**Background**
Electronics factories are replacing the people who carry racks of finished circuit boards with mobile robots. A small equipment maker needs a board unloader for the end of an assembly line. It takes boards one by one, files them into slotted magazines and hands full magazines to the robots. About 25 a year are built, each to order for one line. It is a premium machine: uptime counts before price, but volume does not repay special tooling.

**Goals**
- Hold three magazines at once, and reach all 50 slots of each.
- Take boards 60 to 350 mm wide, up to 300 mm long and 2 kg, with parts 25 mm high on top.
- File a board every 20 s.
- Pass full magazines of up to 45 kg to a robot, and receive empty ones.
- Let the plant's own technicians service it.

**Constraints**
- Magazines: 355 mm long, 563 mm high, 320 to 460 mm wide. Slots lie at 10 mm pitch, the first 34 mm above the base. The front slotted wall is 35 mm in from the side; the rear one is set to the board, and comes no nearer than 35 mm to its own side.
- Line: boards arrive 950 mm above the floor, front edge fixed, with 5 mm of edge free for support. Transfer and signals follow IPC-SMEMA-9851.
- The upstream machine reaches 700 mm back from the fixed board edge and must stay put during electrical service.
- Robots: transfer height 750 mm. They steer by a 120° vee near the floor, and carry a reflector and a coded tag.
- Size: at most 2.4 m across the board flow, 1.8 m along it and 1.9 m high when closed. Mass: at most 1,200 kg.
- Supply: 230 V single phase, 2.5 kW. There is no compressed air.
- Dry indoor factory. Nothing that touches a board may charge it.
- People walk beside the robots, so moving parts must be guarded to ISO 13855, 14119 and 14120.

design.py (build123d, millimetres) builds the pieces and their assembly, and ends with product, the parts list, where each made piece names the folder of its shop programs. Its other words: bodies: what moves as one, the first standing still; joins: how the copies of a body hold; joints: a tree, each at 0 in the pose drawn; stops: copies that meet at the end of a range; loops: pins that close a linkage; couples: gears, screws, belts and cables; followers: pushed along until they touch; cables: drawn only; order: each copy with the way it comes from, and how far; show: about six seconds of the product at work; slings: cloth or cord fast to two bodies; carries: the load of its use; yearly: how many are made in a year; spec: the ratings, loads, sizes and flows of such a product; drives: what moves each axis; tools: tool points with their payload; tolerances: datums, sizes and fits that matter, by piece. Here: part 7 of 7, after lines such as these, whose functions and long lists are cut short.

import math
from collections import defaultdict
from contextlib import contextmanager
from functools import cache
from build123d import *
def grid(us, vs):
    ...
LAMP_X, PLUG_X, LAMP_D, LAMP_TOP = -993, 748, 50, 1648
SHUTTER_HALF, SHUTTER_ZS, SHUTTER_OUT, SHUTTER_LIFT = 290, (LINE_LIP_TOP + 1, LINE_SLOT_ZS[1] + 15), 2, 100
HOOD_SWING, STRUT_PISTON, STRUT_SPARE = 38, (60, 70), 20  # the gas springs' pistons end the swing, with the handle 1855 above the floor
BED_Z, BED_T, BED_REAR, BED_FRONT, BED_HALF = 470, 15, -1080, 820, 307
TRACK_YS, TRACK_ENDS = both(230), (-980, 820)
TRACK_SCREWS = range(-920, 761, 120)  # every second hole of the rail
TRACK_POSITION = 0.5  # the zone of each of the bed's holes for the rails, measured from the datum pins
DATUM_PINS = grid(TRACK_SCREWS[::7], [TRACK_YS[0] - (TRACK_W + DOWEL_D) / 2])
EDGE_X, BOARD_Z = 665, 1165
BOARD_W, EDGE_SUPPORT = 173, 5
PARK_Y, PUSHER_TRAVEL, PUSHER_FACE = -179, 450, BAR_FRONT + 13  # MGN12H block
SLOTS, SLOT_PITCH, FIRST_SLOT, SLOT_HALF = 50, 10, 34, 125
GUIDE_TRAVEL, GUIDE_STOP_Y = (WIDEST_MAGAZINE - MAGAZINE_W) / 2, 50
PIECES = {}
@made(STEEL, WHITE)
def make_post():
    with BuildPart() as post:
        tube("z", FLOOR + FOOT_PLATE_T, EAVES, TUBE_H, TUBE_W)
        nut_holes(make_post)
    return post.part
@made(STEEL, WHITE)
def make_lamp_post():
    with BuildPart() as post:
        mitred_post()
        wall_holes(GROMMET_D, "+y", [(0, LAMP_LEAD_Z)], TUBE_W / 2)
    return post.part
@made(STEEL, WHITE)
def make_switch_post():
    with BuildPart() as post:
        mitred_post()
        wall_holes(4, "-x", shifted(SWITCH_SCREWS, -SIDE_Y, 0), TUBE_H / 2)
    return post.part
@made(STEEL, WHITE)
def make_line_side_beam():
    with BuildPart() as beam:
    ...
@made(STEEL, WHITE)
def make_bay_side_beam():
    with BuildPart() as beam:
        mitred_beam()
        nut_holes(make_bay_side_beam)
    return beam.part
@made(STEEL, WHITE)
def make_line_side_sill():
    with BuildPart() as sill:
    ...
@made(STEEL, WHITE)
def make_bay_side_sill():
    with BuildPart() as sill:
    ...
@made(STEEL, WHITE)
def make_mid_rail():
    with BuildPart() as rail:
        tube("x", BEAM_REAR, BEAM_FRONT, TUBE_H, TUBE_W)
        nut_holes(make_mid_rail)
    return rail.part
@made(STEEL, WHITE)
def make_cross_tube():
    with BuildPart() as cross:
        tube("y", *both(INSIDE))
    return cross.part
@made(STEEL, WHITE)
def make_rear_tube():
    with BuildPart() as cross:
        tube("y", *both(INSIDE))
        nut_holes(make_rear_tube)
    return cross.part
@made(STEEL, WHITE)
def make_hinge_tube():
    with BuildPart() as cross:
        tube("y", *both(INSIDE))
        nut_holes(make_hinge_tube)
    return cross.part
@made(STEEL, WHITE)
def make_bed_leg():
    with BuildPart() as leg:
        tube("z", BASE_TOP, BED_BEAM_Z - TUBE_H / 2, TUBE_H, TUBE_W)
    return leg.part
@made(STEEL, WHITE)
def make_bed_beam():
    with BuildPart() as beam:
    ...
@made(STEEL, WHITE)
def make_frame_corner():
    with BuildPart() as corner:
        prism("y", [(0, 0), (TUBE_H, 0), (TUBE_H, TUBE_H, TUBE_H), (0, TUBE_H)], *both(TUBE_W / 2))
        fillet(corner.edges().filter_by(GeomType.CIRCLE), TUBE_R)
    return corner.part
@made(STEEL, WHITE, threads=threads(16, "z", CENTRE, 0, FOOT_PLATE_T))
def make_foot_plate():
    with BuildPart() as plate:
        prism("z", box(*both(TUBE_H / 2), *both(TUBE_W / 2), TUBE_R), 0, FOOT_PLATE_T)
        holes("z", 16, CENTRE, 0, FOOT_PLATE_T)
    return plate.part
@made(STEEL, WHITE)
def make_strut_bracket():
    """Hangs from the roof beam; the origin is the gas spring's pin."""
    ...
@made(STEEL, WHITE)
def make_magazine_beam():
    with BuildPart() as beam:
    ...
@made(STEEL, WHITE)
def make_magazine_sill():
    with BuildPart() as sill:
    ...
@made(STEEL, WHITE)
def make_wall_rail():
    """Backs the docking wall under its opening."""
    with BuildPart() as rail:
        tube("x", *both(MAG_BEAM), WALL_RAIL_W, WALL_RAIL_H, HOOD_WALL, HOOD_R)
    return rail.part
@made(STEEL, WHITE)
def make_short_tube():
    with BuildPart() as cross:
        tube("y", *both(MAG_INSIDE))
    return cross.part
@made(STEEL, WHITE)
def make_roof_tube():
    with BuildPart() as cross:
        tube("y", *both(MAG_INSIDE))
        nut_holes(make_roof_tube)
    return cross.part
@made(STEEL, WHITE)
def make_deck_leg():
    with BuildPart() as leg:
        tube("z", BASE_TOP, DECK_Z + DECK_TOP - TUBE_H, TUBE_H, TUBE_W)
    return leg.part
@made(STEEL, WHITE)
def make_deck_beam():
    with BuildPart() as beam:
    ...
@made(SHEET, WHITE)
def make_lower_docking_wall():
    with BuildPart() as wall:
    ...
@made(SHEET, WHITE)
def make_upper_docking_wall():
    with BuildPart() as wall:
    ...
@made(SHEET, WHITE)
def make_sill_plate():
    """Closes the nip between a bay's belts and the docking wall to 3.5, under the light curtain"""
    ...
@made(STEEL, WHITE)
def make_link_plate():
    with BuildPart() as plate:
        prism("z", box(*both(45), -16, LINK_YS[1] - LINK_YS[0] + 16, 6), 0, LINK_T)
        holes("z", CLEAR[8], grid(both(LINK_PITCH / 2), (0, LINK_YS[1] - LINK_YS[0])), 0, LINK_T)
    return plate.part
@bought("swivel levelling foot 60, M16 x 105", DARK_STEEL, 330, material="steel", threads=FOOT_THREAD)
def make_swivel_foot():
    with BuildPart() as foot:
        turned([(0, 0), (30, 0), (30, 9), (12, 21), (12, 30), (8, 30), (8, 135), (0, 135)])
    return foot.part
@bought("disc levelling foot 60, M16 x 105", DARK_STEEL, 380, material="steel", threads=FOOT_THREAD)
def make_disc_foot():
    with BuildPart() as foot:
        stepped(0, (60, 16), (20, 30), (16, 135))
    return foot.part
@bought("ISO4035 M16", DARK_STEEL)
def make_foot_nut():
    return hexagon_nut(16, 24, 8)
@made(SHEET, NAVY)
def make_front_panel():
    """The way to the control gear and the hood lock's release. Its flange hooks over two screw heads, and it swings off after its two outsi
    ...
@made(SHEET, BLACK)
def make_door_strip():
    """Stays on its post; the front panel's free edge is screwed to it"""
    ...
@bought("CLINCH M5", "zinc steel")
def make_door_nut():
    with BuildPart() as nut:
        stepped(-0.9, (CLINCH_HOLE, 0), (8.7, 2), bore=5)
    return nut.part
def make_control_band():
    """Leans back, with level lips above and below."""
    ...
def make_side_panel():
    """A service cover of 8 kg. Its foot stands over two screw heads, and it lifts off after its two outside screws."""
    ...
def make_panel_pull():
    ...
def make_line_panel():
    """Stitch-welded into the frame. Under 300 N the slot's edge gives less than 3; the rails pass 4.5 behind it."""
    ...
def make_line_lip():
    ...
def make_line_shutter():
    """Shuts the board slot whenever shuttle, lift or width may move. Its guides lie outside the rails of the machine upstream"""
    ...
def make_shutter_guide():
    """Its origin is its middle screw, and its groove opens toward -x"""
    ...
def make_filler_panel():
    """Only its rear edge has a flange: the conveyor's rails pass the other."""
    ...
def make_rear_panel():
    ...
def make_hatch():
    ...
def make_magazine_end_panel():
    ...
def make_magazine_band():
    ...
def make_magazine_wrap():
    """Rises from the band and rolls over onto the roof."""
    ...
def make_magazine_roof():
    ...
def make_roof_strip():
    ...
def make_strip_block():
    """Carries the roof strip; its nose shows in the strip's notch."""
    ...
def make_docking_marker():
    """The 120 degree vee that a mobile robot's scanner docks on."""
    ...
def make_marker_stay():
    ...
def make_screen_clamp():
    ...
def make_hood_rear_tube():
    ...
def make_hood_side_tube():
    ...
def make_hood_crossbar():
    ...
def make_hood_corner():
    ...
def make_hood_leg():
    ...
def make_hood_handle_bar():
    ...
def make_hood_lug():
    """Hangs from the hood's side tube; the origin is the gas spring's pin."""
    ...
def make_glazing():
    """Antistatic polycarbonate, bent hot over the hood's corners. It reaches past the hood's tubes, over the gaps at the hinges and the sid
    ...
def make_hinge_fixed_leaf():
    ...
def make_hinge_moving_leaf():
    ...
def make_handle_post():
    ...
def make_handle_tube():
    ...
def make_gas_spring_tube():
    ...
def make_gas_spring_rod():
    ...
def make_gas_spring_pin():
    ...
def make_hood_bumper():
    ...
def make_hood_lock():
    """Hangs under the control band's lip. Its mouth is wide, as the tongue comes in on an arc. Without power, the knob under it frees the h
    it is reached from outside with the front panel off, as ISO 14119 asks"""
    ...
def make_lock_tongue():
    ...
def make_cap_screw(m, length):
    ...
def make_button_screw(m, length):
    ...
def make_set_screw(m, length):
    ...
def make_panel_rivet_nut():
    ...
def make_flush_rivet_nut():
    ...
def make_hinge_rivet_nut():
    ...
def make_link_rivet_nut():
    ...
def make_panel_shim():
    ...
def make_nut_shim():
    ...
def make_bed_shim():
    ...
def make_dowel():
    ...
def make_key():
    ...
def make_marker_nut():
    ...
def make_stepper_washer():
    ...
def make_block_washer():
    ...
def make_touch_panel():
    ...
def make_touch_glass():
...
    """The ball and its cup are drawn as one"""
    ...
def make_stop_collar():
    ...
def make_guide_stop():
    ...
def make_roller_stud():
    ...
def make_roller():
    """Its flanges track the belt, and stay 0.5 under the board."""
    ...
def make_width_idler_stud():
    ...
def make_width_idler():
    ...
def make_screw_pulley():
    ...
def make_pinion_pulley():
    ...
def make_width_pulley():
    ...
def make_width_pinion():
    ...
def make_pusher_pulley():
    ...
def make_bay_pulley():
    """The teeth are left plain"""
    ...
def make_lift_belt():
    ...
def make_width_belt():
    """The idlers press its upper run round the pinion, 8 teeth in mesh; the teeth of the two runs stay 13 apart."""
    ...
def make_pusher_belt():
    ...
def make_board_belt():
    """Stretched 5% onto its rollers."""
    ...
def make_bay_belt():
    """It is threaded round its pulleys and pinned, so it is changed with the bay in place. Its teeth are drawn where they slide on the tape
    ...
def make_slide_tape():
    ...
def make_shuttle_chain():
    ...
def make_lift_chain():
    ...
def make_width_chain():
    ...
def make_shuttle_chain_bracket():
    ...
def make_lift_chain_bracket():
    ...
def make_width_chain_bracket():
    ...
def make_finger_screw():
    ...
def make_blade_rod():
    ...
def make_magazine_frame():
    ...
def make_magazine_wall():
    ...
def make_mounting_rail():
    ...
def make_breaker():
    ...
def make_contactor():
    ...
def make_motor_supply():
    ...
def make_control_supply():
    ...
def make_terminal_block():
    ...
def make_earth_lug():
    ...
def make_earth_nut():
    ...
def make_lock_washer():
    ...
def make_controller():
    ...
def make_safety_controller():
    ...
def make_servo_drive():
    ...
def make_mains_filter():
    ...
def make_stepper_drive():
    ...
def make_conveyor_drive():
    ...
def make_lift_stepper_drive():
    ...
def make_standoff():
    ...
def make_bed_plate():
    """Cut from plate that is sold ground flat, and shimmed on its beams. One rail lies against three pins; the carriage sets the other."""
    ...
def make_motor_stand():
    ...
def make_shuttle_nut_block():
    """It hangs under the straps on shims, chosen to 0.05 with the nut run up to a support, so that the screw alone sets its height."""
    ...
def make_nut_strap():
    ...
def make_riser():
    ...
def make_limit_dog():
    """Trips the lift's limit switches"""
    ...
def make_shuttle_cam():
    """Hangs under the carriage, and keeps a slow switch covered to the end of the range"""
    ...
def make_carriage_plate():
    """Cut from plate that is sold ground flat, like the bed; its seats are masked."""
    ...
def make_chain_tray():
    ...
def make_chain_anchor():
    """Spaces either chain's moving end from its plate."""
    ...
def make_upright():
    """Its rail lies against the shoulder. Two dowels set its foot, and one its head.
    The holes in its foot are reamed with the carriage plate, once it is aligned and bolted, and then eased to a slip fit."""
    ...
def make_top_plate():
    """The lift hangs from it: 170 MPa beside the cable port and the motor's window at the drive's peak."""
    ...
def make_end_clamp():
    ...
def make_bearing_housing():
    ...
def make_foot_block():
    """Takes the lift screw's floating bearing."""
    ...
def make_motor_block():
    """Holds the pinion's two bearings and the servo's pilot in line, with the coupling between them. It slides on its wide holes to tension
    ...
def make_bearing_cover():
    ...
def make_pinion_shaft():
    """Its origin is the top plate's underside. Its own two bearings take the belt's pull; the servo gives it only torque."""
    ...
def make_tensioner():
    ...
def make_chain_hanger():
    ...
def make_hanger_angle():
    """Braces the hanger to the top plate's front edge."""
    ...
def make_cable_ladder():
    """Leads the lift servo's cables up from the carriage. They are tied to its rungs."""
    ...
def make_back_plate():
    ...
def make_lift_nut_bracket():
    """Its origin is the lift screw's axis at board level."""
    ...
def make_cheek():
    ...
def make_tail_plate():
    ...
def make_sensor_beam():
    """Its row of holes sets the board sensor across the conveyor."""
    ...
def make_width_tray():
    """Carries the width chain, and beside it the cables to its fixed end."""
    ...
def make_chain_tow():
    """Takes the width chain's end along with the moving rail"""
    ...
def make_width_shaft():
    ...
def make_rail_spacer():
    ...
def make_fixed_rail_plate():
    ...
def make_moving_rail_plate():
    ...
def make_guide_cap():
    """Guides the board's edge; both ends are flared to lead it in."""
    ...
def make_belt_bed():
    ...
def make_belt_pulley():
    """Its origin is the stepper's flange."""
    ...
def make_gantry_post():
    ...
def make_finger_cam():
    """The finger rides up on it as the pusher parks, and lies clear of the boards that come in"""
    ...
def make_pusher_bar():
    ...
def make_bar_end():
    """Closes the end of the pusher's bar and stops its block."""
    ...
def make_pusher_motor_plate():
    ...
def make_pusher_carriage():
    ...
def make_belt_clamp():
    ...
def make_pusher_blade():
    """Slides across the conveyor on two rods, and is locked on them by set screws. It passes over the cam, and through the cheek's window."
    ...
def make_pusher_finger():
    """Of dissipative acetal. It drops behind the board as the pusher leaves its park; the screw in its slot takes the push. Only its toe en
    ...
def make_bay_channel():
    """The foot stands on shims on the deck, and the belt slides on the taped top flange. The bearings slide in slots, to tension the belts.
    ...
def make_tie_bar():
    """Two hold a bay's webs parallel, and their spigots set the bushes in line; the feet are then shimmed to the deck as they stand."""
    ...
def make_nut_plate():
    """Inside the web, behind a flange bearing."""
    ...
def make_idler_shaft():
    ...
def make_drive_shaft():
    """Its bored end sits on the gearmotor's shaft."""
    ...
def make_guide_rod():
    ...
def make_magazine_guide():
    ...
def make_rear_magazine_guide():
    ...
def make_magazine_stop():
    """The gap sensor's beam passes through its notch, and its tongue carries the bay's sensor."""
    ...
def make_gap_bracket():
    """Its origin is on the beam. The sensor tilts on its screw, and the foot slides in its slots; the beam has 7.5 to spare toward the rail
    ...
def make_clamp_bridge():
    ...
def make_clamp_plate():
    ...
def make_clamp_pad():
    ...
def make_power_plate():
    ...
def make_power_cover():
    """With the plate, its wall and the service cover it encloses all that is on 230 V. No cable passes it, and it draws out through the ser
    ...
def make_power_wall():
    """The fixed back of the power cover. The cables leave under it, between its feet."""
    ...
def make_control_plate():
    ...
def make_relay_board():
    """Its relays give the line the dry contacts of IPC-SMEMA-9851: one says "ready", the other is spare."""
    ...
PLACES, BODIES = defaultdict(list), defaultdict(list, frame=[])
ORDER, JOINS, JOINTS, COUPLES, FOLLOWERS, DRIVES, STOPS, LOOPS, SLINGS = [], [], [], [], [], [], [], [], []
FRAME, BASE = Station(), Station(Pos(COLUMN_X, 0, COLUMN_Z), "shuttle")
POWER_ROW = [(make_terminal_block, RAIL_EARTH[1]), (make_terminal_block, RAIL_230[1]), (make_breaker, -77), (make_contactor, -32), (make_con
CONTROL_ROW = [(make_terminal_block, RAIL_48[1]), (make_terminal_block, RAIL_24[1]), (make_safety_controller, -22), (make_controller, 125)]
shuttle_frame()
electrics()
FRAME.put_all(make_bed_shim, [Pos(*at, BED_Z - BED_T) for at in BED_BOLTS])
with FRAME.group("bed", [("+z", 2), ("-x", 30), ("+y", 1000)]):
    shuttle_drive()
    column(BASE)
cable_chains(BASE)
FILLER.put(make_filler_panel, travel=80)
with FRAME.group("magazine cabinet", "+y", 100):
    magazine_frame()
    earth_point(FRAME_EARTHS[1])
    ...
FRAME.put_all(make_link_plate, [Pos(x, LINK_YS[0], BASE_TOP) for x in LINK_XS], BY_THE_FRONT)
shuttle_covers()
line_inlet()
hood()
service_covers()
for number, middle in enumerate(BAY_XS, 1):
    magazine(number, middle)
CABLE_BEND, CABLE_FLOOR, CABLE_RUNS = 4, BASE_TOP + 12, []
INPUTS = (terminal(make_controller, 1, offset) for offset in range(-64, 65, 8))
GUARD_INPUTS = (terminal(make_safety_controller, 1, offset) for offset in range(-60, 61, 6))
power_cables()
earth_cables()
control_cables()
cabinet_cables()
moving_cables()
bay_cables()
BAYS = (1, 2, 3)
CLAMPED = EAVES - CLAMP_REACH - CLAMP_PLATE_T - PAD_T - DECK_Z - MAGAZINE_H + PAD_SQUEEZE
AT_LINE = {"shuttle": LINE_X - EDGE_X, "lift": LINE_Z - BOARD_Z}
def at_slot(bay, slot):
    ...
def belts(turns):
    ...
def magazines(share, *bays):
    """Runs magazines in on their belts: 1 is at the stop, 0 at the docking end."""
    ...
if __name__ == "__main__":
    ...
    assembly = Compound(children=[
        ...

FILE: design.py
        *[at * make_control_band() for at in PLACES["Control band"]],  # Control band
        *[at * make_side_panel() for at in PLACES["Side panel"]],  # Side panel
        *[at * make_panel_pull() for at in PLACES["Panel pull"]],  # Panel pull
        *[at * make_line_panel() for at in PLACES["Line panel"]],  # Line panel
        *[at * make_line_lip() for at in PLACES["Line lip"]],  # Line lip
        *[at * make_line_shutter() for at in PLACES["Line shutter"]],  # Line shutter
        *[at * make_shutter_guide() for at in PLACES["Shutter guide"]],  # Shutter guide
        *[at * make_filler_panel() for at in PLACES["Filler panel"]],  # Filler panel
        *[at * make_rear_panel() for at in PLACES["Rear panel"]],  # Rear panel
        *[at * make_hatch() for at in PLACES["Hatch"]],  # Hatch
        *[at * make_magazine_end_panel() for at in PLACES["Magazine end panel"]],  # Magazine end panel
        *[at * make_magazine_band() for at in PLACES["Magazine band"]],  # Magazine band
        *[at * make_magazine_wrap() for at in PLACES["Magazine wrap"]],  # Magazine wrap
        *[at * make_magazine_roof() for at in PLACES["Magazine roof"]],  # Magazine roof
        *[at * make_roof_strip() for at in PLACES["Roof strip"]],  # Roof strip
        *[at * make_strip_block() for at in PLACES["Strip block"]],  # Strip block
        *[at * make_docking_marker() for at in PLACES["Docking marker"]],  # Docking marker
        *[at * make_marker_stay() for at in PLACES["Marker stay"]],  # Marker stay
        *[at * make_screen_clamp() for at in PLACES["Screen clamp"]],  # Screen clamp
        *[at * make_hood_rear_tube() for at in PLACES["Hood rear tube"]],  # Hood rear tube
        *[at * make_hood_side_tube() for at in PLACES["Hood side tube"]],  # Hood side tube
        *[at * make_hood_crossbar() for at in PLACES["Hood crossbar"]],  # Hood crossbar
        *[at * make_hood_corner() for at in PLACES["Hood corner"]],  # Hood corner
        *[at * make_hood_leg() for at in PLACES["Hood leg"]],  # Hood leg
        *[at * make_hood_handle_bar() for at in PLACES["Hood handle bar"]],  # Hood handle bar
        *[at * make_hood_lug() for at in PLACES["Hood lug"]],  # Hood lug
        *[at * make_glazing() for at in PLACES["Glazing"]],  # Glazing
        *[at * make_hinge_fixed_leaf() for at in PLACES["Hinge fixed leaf"]],  # Hinge fixed leaf
        *[at * make_hinge_moving_leaf() for at in PLACES["Hinge moving leaf"]],  # Hinge moving leaf
        *[at * make_handle_post() for at in PLACES["Handle post"]],  # Handle post
        *[at * make_handle_tube() for at in PLACES["Handle tube"]],  # Handle tube
        *[at * make_gas_spring_tube() for at in PLACES["Gas spring tube"]],  # Gas spring tube
        *[at * make_gas_spring_rod() for at in PLACES["Gas spring rod"]],  # Gas spring rod
        *[at * make_gas_spring_pin() for at in PLACES["Gas spring pin"]],  # Gas spring pin
        *[at * make_hood_bumper() for at in PLACES["Hood bumper"]],  # Hood bumper
        *[at * make_hood_lock() for at in PLACES["Hood lock"]],  # Hood lock
        *[at * make_lock_tongue() for at in PLACES["Lock tongue"]],  # Lock tongue
        *[at * make_panel_rivet_nut() for at in PLACES["Panel rivet nut"]],  # Panel rivet nut
        *[at * make_flush_rivet_nut() for at in PLACES["Flush rivet nut"]],  # Flush rivet nut
        *[at * make_hinge_rivet_nut() for at in PLACES["Hinge rivet nut"]],  # Hinge rivet nut
        *[at * make_link_rivet_nut() for at in PLACES["Link rivet nut"]],  # Link rivet nut
        *[at * make_panel_shim() for at in PLACES["Panel shim"]],  # Panel shim
        *[at * make_nut_shim() for at in PLACES["Nut shim"]],  # Nut shim
        *[at * make_bed_shim() for at in PLACES["Bed shim"]],  # Bed shim
        *[at * make_dowel() for at in PLACES["Dowel"]],  # Dowel
        *[at * make_key() for at in PLACES["Key"]],  # Key
        *[at * make_marker_nut() for at in PLACES["Marker nut"]],  # Marker nut
        *[at * make_stepper_washer() for at in PLACES["Stepper washer"]],  # Stepper washer
        *[at * make_block_washer() for at in PLACES["Block washer"]],  # Block washer
        *[at * make_touch_panel() for at in PLACES["Touch panel"]],  # Touch panel
        *[at * make_touch_glass() for at in PLACES["Touch glass"]],  # Touch glass
        *[at * make_stop_button_collar() for at in PLACES["Stop button collar"]],  # Stop button collar
        *[at * make_stop_button_head() for at in PLACES["Stop button head"]],  # Stop button head
        *[at * make_stop_contacts() for at in PLACES["Stop contacts"]],  # Stop contacts
        *[at * make_lamp_base() for at in PLACES["Lamp base"]],  # Lamp base
        *[at * make_green_tier() for at in PLACES["Green tier"]],  # Green tier
        *[at * make_amber_tier() for at in PLACES["Amber tier"]],  # Amber tier
        *[at * make_red_tier() for at in PLACES["Red tier"]],  # Red tier
        *[at * make_lamp_cap() for at in PLACES["Lamp cap"]],  # Lamp cap
        *[at * make_roof_plug() for at in PLACES["Roof plug"]],  # Roof plug
        *[at * make_main_switch() for at in PLACES["Main switch"]],  # Main switch
        *[at * make_mains_inlet() for at in PLACES["Mains inlet"]],  # Mains inlet
        *[at * make_grommet() for at in PLACES["Grommet"]],  # Grommet
        *[at * make_port_grommet() for at in PLACES["Port grommet"]],  # Port grommet
        *[at * make_line_socket() for at in PLACES["Line socket"]],  # Line socket
        *[at * make_gland_nut() for at in PLACES["Gland nut"]],  # Gland nut
        *[at * make_fan_frame() for at in PLACES["Fan frame"]],  # Fan frame
        *[at * make_fan_guard() for at in PLACES["Fan guard"]],  # Fan guard
        *[at * make_fan_impeller() for at in PLACES["Fan impeller"]],  # Fan impeller
        *[at * make_docking_sensor() for at in PLACES["Docking sensor"]],  # Docking sensor
        *[at * make_top_sensor() for at in PLACES["Top sensor"]],  # Top sensor
        *[at * make_light_curtain() for at in PLACES["Light curtain"]],  # Light curtain
        *[at * make_curtain_receiver() for at in PLACES["Curtain receiver"]],  # Curtain receiver
        *[at * make_limit_switch() for at in PLACES["Limit switch"]],  # Limit switch
        *[at * make_slow_switch() for at in PLACES["Slow switch"]],  # Slow switch
        *[at * make_shutter_switch() for at in PLACES["Shutter switch"]],  # Shutter switch
        *[at * make_hood_switch() for at in PLACES["Hood switch"]],  # Hood switch
        *[at * make_photo_sensor() for at in PLACES["Photo sensor"]],  # Photo sensor
        *[at * make_gap_sensor() for at in PLACES["Gap sensor"]],  # Gap sensor
        *[at * make_seat_sensor() for at in PLACES["Seat sensor"]],  # Seat sensor
        *[at * make_muting_sensor() for at in PLACES["Muting sensor"]],  # Muting sensor
        *[at * make_shuttle_servo() for at in PLACES["Shuttle servo"]],  # Shuttle servo
        *[at * make_shuttle_servo_rotor() for at in PLACES["Shuttle servo rotor"]],  # Shuttle servo rotor
        *[at * make_lift_servo() for at in PLACES["Lift servo"]],  # Lift servo
        *[at * make_lift_servo_rotor() for at in PLACES["Lift servo rotor"]],  # Lift servo rotor
        *[at * make_stepper() for at in PLACES["Stepper"]],  # Stepper
        *[at * make_stepper_rotor() for at in PLACES["Stepper rotor"]],  # Stepper rotor
        *[at * make_bay_gearmotor() for at in PLACES["Bay gearmotor"]],  # Bay gearmotor
        *[at * make_bay_gearmotor_shaft() for at in PLACES["Bay gearmotor shaft"]],  # Bay gearmotor shaft
        *[at * make_guide_stepper() for at in PLACES["Guide stepper"]],  # Guide stepper
        *[at * make_guide_screw() for at in PLACES["Guide screw"]],  # Guide screw
        *[at * make_guide_nut() for at in PLACES["Guide nut"]],  # Guide nut
        *[at * make_clamp_actuator() for at in PLACES["Clamp actuator"]],  # Clamp actuator
        *[at * make_clamp_rod() for at in PLACES["Clamp rod"]],  # Clamp rod
        *[at * make_shutter_actuator() for at in PLACES["Shutter actuator"]],  # Shutter actuator
        *[at * make_shutter_rod() for at in PLACES["Shutter rod"]],  # Shutter rod
        *[at * make_shuttle_rail() for at in PLACES["Shuttle rail"]],  # Shuttle rail
        *[at * make_shuttle_block() for at in PLACES["Shuttle block"]],  # Shuttle block
        *[at * make_lift_rail() for at in PLACES["Lift rail"]],  # Lift rail
        *[at * make_lift_block() for at in PLACES["Lift block"]],  # Lift block
        *[at * make_pusher_rail() for at in PLACES["Pusher rail"]],  # Pusher rail
        *[at * make_pusher_block() for at in PLACES["Pusher block"]],  # Pusher block
        *[at * make_shuttle_screw() for at in PLACES["Shuttle screw"]],  # Shuttle screw
        *[at * make_shuttle_nut() for at in PLACES["Shuttle nut"]],  # Shuttle nut
        *[at * make_fixed_support() for at in PLACES["Fixed support"]],  # Fixed support
        *[at * make_fixed_support_sleeve() for at in PLACES["Fixed support sleeve"]],  # Fixed support sleeve
        *[at * make_free_support() for at in PLACES["Free support"]],  # Free support
        *[at * make_free_support_ring() for at in PLACES["Free support ring"]],  # Free support ring
        *[at * make_buffer() for at in PLACES["Buffer"]],  # Buffer
        *[at * make_top_buffer() for at in PLACES["Top buffer"]],  # Top buffer
        *[at * make_foot_buffer() for at in PLACES["Foot buffer"]],  # Foot buffer
        *[at * make_coupling() for at in PLACES["Coupling"]],  # Coupling
        *[at * make_lift_coupling() for at in PLACES["Lift coupling"]],  # Lift coupling
        *[at * make_lift_screw() for at in PLACES["Lift screw"]],  # Lift screw
        *[at * make_lift_nut() for at in PLACES["Lift nut"]],  # Lift nut
        *[at * make_lock_nut() for at in PLACES["Lock nut"]],  # Lock nut
        *[at * make_width_screw() for at in PLACES["Width screw"]],  # Width screw
        *[at * make_width_nut() for at in PLACES["Width nut"]],  # Width nut
        *[at * make_ball_bushing() for at in PLACES["Ball bushing"]],  # Ball bushing
        *[at * make_lift_bearing_outer() for at in PLACES["Lift bearing outer"]],  # Lift bearing outer
        *[at * make_lift_bearing_inner() for at in PLACES["Lift bearing inner"]],  # Lift bearing inner
        *[at * make_width_bearing_outer() for at in PLACES["Width bearing outer"]],  # Width bearing outer
        *[at * make_width_bearing_inner() for at in PLACES["Width bearing inner"]],  # Width bearing inner
        *[at * make_flange_bearing() for at in PLACES["Flange bearing"]],  # Flange bearing
        *[at * make_flange_bearing_ring() for at in PLACES["Flange bearing ring"]],  # Flange bearing ring
        *[at * make_rod_bush() for at in PLACES["Rod bush"]],  # Rod bush
        *[at * make_stop_collar() for at in PLACES["Stop collar"]],  # Stop collar
        *[at * make_guide_stop() for at in PLACES["Guide stop"]],  # Guide stop
        *[at * make_roller_stud() for at in PLACES["Roller stud"]],  # Roller stud
        *[at * make_roller() for at in PLACES["Roller"]],  # Roller
        *[at * make_width_idler_stud() for at in PLACES["Width idler stud"]],  # Width idler stud
        *[at * make_width_idler() for at in PLACES["Width idler"]],  # Width idler
        *[at * make_screw_pulley() for at in PLACES["Screw pulley"]],  # Screw pulley
        *[at * make_pinion_pulley() for at in PLACES["Pinion pulley"]],  # Pinion pulley
        *[at * make_width_pulley() for at in PLACES["Width pulley"]],  # Width pulley

        *[at * make_width_pinion() for at in PLACES["Width pinion"]],  # Width pinion
        *[at * make_pusher_pulley() for at in PLACES["Pusher pulley"]],  # Pusher pulley
        *[at * make_bay_pulley() for at in PLACES["Bay pulley"]],  # Bay pulley
        *[at * make_lift_belt() for at in PLACES["Lift belt"]],  # Lift belt
        *[at * make_width_belt() for at in PLACES["Width belt"]],  # Width belt
        *[at * make_pusher_belt() for at in PLACES["Pusher belt"]],  # Pusher belt
        *[at * make_board_belt() for at in PLACES["Board belt"]],  # Board belt
        *[at * make_bay_belt() for at in PLACES["Bay belt"]],  # Bay belt
        *[at * make_slide_tape() for at in PLACES["Slide tape"]],  # Slide tape
        *[at * make_shuttle_chain() for at in PLACES["Shuttle chain"]],  # Shuttle chain
        *[at * make_lift_chain() for at in PLACES["Lift chain"]],  # Lift chain
        *[at * make_width_chain() for at in PLACES["Width chain"]],  # Width chain
        *[at * make_shuttle_chain_bracket() for at in PLACES["Shuttle chain bracket"]],  # Shuttle chain bracket
        *[at * make_lift_chain_bracket() for at in PLACES["Lift chain bracket"]],  # Lift chain bracket
        *[at * make_width_chain_bracket() for at in PLACES["Width chain bracket"]],  # Width chain bracket
        *[at * make_finger_screw() for at in PLACES["Finger screw"]],  # Finger screw
        *[at * make_blade_rod() for at in PLACES["Blade rod"]],  # Blade rod
        *[at * make_magazine_frame() for at in PLACES["Magazine frame"]],  # Magazine frame
        *[at * make_magazine_wall() for at in PLACES["Magazine wall"]],  # Magazine wall
        *[at * make_mounting_rail() for at in PLACES["Mounting rail"]],  # Mounting rail
        *[at * make_breaker() for at in PLACES["Breaker"]],  # Breaker
        *[at * make_contactor() for at in PLACES["Contactor"]],  # Contactor
        *[at * make_motor_supply() for at in PLACES["Motor supply"]],  # Motor supply
        *[at * make_control_supply() for at in PLACES["Control supply"]],  # Control supply
        *[at * make_terminal_block() for at in PLACES["Terminal block"]],  # Terminal block
        *[at * make_earth_lug() for at in PLACES["Earth lug"]],  # Earth lug
        *[at * make_earth_nut() for at in PLACES["Earth nut"]],  # Earth nut
        *[at * make_lock_washer() for at in PLACES["Lock washer"]],  # Lock washer
        *[at * make_controller() for at in PLACES["Controller"]],  # Controller
        *[at * make_safety_controller() for at in PLACES["Safety controller"]],  # Safety controller
        *[at * make_servo_drive() for at in PLACES["Servo drive"]],  # Servo drive
        *[at * make_mains_filter() for at in PLACES["Mains filter"]],  # Mains filter
        *[at * make_stepper_drive() for at in PLACES["Stepper drive"]],  # Stepper drive
        *[at * make_conveyor_drive() for at in PLACES["Conveyor drive"]],  # Conveyor drive
        *[at * make_lift_stepper_drive() for at in PLACES["Lift stepper drive"]],  # Lift stepper drive
        *[at * make_standoff() for at in PLACES["Standoff"]],  # Standoff
        *[at * make_bed_plate() for at in PLACES["Bed plate"]],  # Bed plate
        *[at * make_motor_stand() for at in PLACES["Motor stand"]],  # Motor stand
        *[at * make_shuttle_nut_block() for at in PLACES["Shuttle nut block"]],  # Shuttle nut block
        *[at * make_nut_strap() for at in PLACES["Nut strap"]],  # Nut strap
        *[at * make_riser() for at in PLACES["Riser"]],  # Riser
        *[at * make_limit_dog() for at in PLACES["Limit dog"]],  # Limit dog
        *[at * make_shuttle_cam() for at in PLACES["Shuttle cam"]],  # Shuttle cam
        *[at * make_carriage_plate() for at in PLACES["Carriage plate"]],  # Carriage plate
        *[at * make_chain_tray() for at in PLACES["Chain tray"]],  # Chain tray
        *[at * make_chain_anchor() for at in PLACES["Chain anchor"]],  # Chain anchor
        *[at * make_upright() for at in PLACES["Upright"]],  # Upright
        *[at * make_top_plate() for at in PLACES["Top plate"]],  # Top plate
        *[at * make_end_clamp() for at in PLACES["End clamp"]],  # End clamp
        *[at * make_bearing_housing() for at in PLACES["Bearing housing"]],  # Bearing housing
        *[at * make_foot_block() for at in PLACES["Foot block"]],  # Foot block
        *[at * make_motor_block() for at in PLACES["Motor block"]],  # Motor block
        *[at * make_bearing_cover() for at in PLACES["Bearing cover"]],  # Bearing cover
        *[at * make_pinion_shaft() for at in PLACES["Pinion shaft"]],  # Pinion shaft
        *[at * make_tensioner() for at in PLACES["Tensioner"]],  # Tensioner
        *[at * make_chain_hanger() for at in PLACES["Chain hanger"]],  # Chain hanger
        *[at * make_hanger_angle() for at in PLACES["Hanger angle"]],  # Hanger angle
        *[at * make_cable_ladder() for at in PLACES["Cable ladder"]],  # Cable ladder
        *[at * make_back_plate() for at in PLACES["Back plate"]],  # Back plate
        *[at * make_lift_nut_bracket() for at in PLACES["Lift nut bracket"]],  # Lift nut bracket
        *[at * make_cheek() for at in PLACES["Cheek"]],  # Cheek
        *[at * make_tail_plate() for at in PLACES["Tail plate"]],  # Tail plate
        *[at * make_sensor_beam() for at in PLACES["Sensor beam"]],  # Sensor beam
        *[at * make_width_tray() for at in PLACES["Width tray"]],  # Width tray
        *[at * make_chain_tow() for at in PLACES["Chain tow"]],  # Chain tow
        *[at * make_width_shaft() for at in PLACES["Width shaft"]],  # Width shaft
        *[at * make_rail_spacer() for at in PLACES["Rail spacer"]],  # Rail spacer
        *[at * make_fixed_rail_plate() for at in PLACES["Fixed rail plate"]],  # Fixed rail plate
        *[at * make_moving_rail_plate() for at in PLACES["Moving rail plate"]],  # Moving rail plate
        *[at * make_guide_cap() for at in PLACES["Guide cap"]],  # Guide cap
        *[at * make_belt_bed() for at in PLACES["Belt bed"]],  # Belt bed
        *[at * make_belt_pulley() for at in PLACES["Belt pulley"]],  # Belt pulley
        *[at * make_gantry_post() for at in PLACES["Gantry post"]],  # Gantry post
        *[at * make_finger_cam() for at in PLACES["Finger cam"]],  # Finger cam
        *[at * make_pusher_bar() for at in PLACES["Pusher bar"]],  # Pusher bar
        *[at * make_bar_end() for at in PLACES["Bar end"]],  # Bar end
        *[at * make_pusher_motor_plate() for at in PLACES["Pusher motor plate"]],  # Pusher motor plate
        *[at * make_pusher_carriage() for at in PLACES["Pusher carriage"]],  # Pusher carriage
        *[at * make_belt_clamp() for at in PLACES["Belt clamp"]],  # Belt clamp
        *[at * make_pusher_blade() for at in PLACES["Pusher blade"]],  # Pusher blade
        *[at * make_pusher_finger() for at in PLACES["Pusher finger"]],  # Pusher finger
        *[at * make_bay_channel() for at in PLACES["Bay channel"]],  # Bay channel
        *[at * make_tie_bar() for at in PLACES["Tie bar"]],  # Tie bar
        *[at * make_nut_plate() for at in PLACES["Nut plate"]],  # Nut plate
        *[at * make_idler_shaft() for at in PLACES["Idler shaft"]],  # Idler shaft
        *[at * make_drive_shaft() for at in PLACES["Drive shaft"]],  # Drive shaft
        *[at * make_guide_rod() for at in PLACES["Guide rod"]],  # Guide rod
        *[at * make_magazine_guide() for at in PLACES["Magazine guide"]],  # Magazine guide
        *[at * make_rear_magazine_guide() for at in PLACES["Rear magazine guide"]],  # Rear magazine guide
        *[at * make_magazine_stop() for at in PLACES["Magazine stop"]],  # Magazine stop
        *[at * make_gap_bracket() for at in PLACES["Gap bracket"]],  # Gap bracket
        *[at * make_clamp_bridge() for at in PLACES["Clamp bridge"]],  # Clamp bridge
        *[at * make_clamp_plate() for at in PLACES["Clamp plate"]],  # Clamp plate
        *[at * make_clamp_pad() for at in PLACES["Clamp pad"]],  # Clamp pad
        *[at * make_power_plate() for at in PLACES["Power plate"]],  # Power plate
        *[at * make_power_cover() for at in PLACES["Power cover"]],  # Power cover
        *[at * make_power_wall() for at in PLACES["Power wall"]],  # Power wall
        *[at * make_control_plate() for at in PLACES["Control plate"]],  # Control plate
        *[at * make_relay_board() for at in PLACES["Relay board"]],  # Relay board
        *[at * make_button_screw(3, 8) for at in PLACES["Button screw M3x8"]],  # Button screw M3x8
        *[at * make_button_screw(3, 10) for at in PLACES["Button screw M3x10"]],  # Button screw M3x10
        *[at * make_button_screw(4, 6) for at in PLACES["Button screw M4x6"]],  # Button screw M4x6
        *[at * make_button_screw(4, 8) for at in PLACES["Button screw M4x8"]],  # Button screw M4x8
        *[at * make_button_screw(4, 10) for at in PLACES["Button screw M4x10"]],  # Button screw M4x10
        *[at * make_button_screw(4, 12) for at in PLACES["Button screw M4x12"]],  # Button screw M4x12
        *[at * make_button_screw(4, 16) for at in PLACES["Button screw M4x16"]],  # Button screw M4x16
        *[at * make_button_screw(4, 20) for at in PLACES["Button screw M4x20"]],  # Button screw M4x20
        *[at * make_button_screw(5, 10) for at in PLACES["Button screw M5x10"]],  # Button screw M5x10
        *[at * make_button_screw(5, 12) for at in PLACES["Button screw M5x12"]],  # Button screw M5x12
        *[at * make_button_screw(5, 16) for at in PLACES["Button screw M5x16"]],  # Button screw M5x16
        *[at * make_button_screw(6, 16) for at in PLACES["Button screw M6x16"]],  # Button screw M6x16
        *[at * make_button_screw(6, 20) for at in PLACES["Button screw M6x20"]],  # Button screw M6x20
        *[at * make_cap_screw(3, 6) for at in PLACES["Cap screw M3x6"]],  # Cap screw M3x6
        *[at * make_cap_screw(3, 8) for at in PLACES["Cap screw M3x8"]],  # Cap screw M3x8
        *[at * make_cap_screw(3, 10) for at in PLACES["Cap screw M3x10"]],  # Cap screw M3x10
        *[at * make_cap_screw(3, 12) for at in PLACES["Cap screw M3x12"]],  # Cap screw M3x12
        *[at * make_cap_screw(3, 20) for at in PLACES["Cap screw M3x20"]],  # Cap screw M3x20
        *[at * make_cap_screw(3, 30) for at in PLACES["Cap screw M3x30"]],  # Cap screw M3x30
        *[at * make_cap_screw(4, 10) for at in PLACES["Cap screw M4x10"]],  # Cap screw M4x10
        *[at * make_cap_screw(4, 12) for at in PLACES["Cap screw M4x12"]],  # Cap screw M4x12
        *[at * make_cap_screw(4, 16) for at in PLACES["Cap screw M4x16"]],  # Cap screw M4x16
        *[at * make_cap_screw(4, 20) for at in PLACES["Cap screw M4x20"]],  # Cap screw M4x20
        *[at * make_cap_screw(4, 25) for at in PLACES["Cap screw M4x25"]],  # Cap screw M4x25
        *[at * make_cap_screw(4, 45) for at in PLACES["Cap screw M4x45"]],  # Cap screw M4x45
        *[at * make_cap_screw(5, 12) for at in PLACES["Cap screw M5x12"]],  # Cap screw M5x12
        *[at * make_cap_screw(5, 16) for at in PLACES["Cap screw M5x16"]],  # Cap screw M5x16
        *[at * make_cap_screw(5, 20) for at in PLACES["Cap screw M5x20"]],  # Cap screw M5x20
        *[at * make_cap_screw(5, 25) for at in PLACES["Cap screw M5x25"]],  # Cap screw M5x25
        *[at * make_cap_screw(5, 35) for at in PLACES["Cap screw M5x35"]],  # Cap screw M5x35
        *[at * make_cap_screw(6, 10) for at in PLACES["Cap screw M6x10"]],  # Cap screw M6x10
        *[at * make_cap_screw(6, 12) for at in PLACES["Cap screw M6x12"]],  # Cap screw M6x12
        *[at * make_cap_screw(6, 16) for at in PLACES["Cap screw M6x16"]],  # Cap screw M6x16
        *[at * make_cap_screw(6, 20) for at in PLACES["Cap screw M6x20"]],  # Cap screw M6x20
        *[at * make_cap_screw(6, 25) for at in PLACES["Cap screw M6x25"]],  # Cap screw M6x25
        *[at * make_cap_screw(6, 30) for at in PLACES["Cap screw M6x30"]],  # Cap screw M6x30
        *[at * make_cap_screw(6, 45) for at in PLACES["Cap screw M6x45"]],  # Cap screw M6x45
        *[at * make_cap_screw(6, 55) for at in PLACES["Cap screw M6x55"]],  # Cap screw M6x55
        *[at * make_cap_screw(6, 70) for at in PLACES["Cap screw M6x70"]],  # Cap screw M6x70
        *[at * make_cap_screw(8, 16) for at in PLACES["Cap screw M8x16"]],  # Cap screw M8x16
        *[at * make_cap_screw(8, 25) for at in PLACES["Cap screw M8x25"]],  # Cap screw M8x25
        *[at * make_cap_screw(8, 30) for at in PLACES["Cap screw M8x30"]],  # Cap screw M8x30
        *[at * make_cap_screw(8, 45) for at in PLACES["Cap screw M8x45"]],  # Cap screw M8x45
        *[at * make_cap_screw(10, 40) for at in PLACES["Cap screw M10x40"]],  # Cap screw M10x40
        *[at * make_set_screw(3, 5) for at in PLACES["Set screw M3x5"]],  # Set screw M3x5
        *[at * make_set_screw(4, 5) for at in PLACES["Set screw M4x5"]],  # Set screw M4x5
        *[at * make_set_screw(4, 10) for at in PLACES["Set screw M4x10"]],  # Set screw M4x10
        *[at * make_set_screw(5, 6) for at in PLACES["Set screw M5x6"]],  # Set screw M5x6
        *[at * make_set_screw(6, 10) for at in PLACES["Set screw M6x10"]],  # Set screw M6x10
    ])

product = {
    "name": "Three-magazine circuit board unloader with mobile robot docking",
    "yearly": 25,

    "pieces": PIECES,
    "bodies": dict(BODIES),
    "joins": JOINS,
    "joints": JOINTS,
    "stops": STOPS,
    "loops": LOOPS,
    "couples": COUPLES,
    "followers": FOLLOWERS,
    "slings": SLINGS,
    "drives": DRIVES,
    "tools": [{"on": "Moving rail plate-1", "at": [EDGE_X - BOARD_W / 2, 0, BOARD_Z], "payload_kg": 2}],
    # Supply: 230 V 16 A by the inlet, main switch, C16 breaker and filter to its terminal block, all under the power cover. The inlet's earth goes to
    #   the earth block. That has a lead to the filter, to each servo drive and to each supply, and to lugs on the power plate, the rear panel, both service
    #   covers and a sill of each welded frame. Each servo's power cable carries the earth on from its drive; serrated washers earth the power cover and wall.
    #   The 48 V supply's 0 V is tied to its earth terminal. From the 0 V bar of the 48 V block an earth core goes up to the lift's drive, and on in the leads
    #   of both belt steppers to their cases, whose screws earth the bare conveyor rails.
    # 230 V behind both safety contactors: shuttle drive (5 A, 15 A peak), lift drive (2.8 A, limited to 4.8 A), each with its brake's output, and the 48 V supply.
    # 48 V 10 A: the lift's four-axis drive (width, both belts, pusher; 3 A each), one stepper drive each for the three magazine guides (3 A) and
    #   the three clamps (2 A), and the brushless drive of the three bay conveyors (1 A). Motor leads carry their encoders.
    # 24 V 10 A, ahead of the contactors: the logic of all drives, both brakes, both controllers, touch panel, stack light, fan, relay board, hood lock and all sensors,
    #   and through the safety controller the shutter (0.7 A). All encoders are absolute, so no axis looks for its zero after a stop, and a board stays where it is.
    # Controller: four limit switches, and in each bay a sensor for "present" and one for "seated". Through the lift's drive it reads the board sensor and an edge
    #   sensor at each end of the rails. Lift, shuttle and shutter move only while the sensors at the line and at each bay see no board across the gap.
    # Safety controller, two channels: stop button, hood switch, hood lock and three light curtains. On any of them it cuts the torque of the bays' drives by wire,
    #   has the servos brake (safe stop 1), and after 0.15 s drops both contactors, which sets both brakes. It opens the hood lock only at rest.
    #   ISO 13855, resolution 14: guides, clamps and belts stand 0.04 s after a beam is broken, which asks 100; the guides are 102 behind the beams, the clamps 374,
    #   and the sill plates close the belts' nip. The shuttle stands after 0.18 s, which asks 360; the rail ends are 595 behind.
    # Board slot: shuttle, lift, width and pusher are held in a safe stop unless the shutter's switch reads shut, and the shutter opens only once they are.
    # Over-travel: on a slow switch the shuttle is held to 100 mm/s. If it comes onto one at full speed, safe stop 1 halts it in 50 of the 60, reaction included.
    # Muting, one bay at a time: the muting sensor sees a mobile robot's reflector, the docking sensor reads its coded tag, and every drive but that bay's belts is
    #   in a safe stop, where it stays until the curtain is live again. The mute begins only with a magazine at the curtain: on the entry sensor going out, or
    #   breaking the beams from sill to top coming in. It ends as the beams clear, or after 6 s. Unmuted, the entry sensor ends any outward run of the belts.
    #   The controller starts only one transfer in each filing cycle.
    "cables": [cable.entry() for cable in CABLE_RUNS],
    "order": ORDER,
    "show": [
        {"light": True, "move": {**AT_LINE, "width": 2 * SLOT_HALF - BOARD_W, **magazines(1, *BAYS)}, "seconds": 1.5},
        {"move": {"shutter": SHUTTER_LIFT, **{f"bay {n} clamp": CLAMPED for n in BAYS}}, "seconds": 1},
        {"move": belts(6), "seconds": 0.8},
        {"move": {"shutter": 0}, "seconds": 1},
        {"move": at_slot(2, 45), "seconds": 1.2},
        {"move": {**belts(9), "pusher": PUSHER_TRAVEL}, "seconds": 1},
        {"move": {"pusher": 0}, "seconds": 0.6},
        {"move": at_slot(3, 10), "seconds": 1.2},
        {"move": {**belts(12), "pusher": PUSHER_TRAVEL, "bay 2 clamp": 0}, "seconds": 1},
        {"move": {"pusher": 0, **magazines(0, 2)}, "seconds": 1},
        {"move": {**AT_LINE, "bay 2 width": GUIDE_TRAVEL}, "seconds": 1.5},
        {"move": {"hood": HOOD_SWING}, "seconds": 1.2},  # at rest the lock lets go, and the operator may reach in
    ],
    "tolerances": {
        "Bed plate": {"general": "ISO 2768-mK", "datums": [[0, 0, 0], *[[*at, -BED_T / 2] for at in DATUM_PINS[::2]]],
                      "features": [{"at": [*at, -BED_T / 2], "d": 6, "position": TRACK_POSITION} for at in grid(TRACK_SCREWS, TRACK_YS)]},
        "together": [["Carriage plate", "Upright"]],
    },
    "carries": [{"on": [f"Bay channel-{2 * n - 1}", f"Bay channel-{2 * n}"], "newtons": 800} for n in BAYS]  # a full magazine and its clamp
               + [{"on": ["Belt bed-1", "Belt bed-2"], "newtons": 20}],
    "spec": {"grams": 1050000, "size": [None, None, LAMP_TOP], "volts": 230, "watts": 2500, "ip": 20},  # IP20 holds for the switchgear; light curtains guard the bays' opening
}
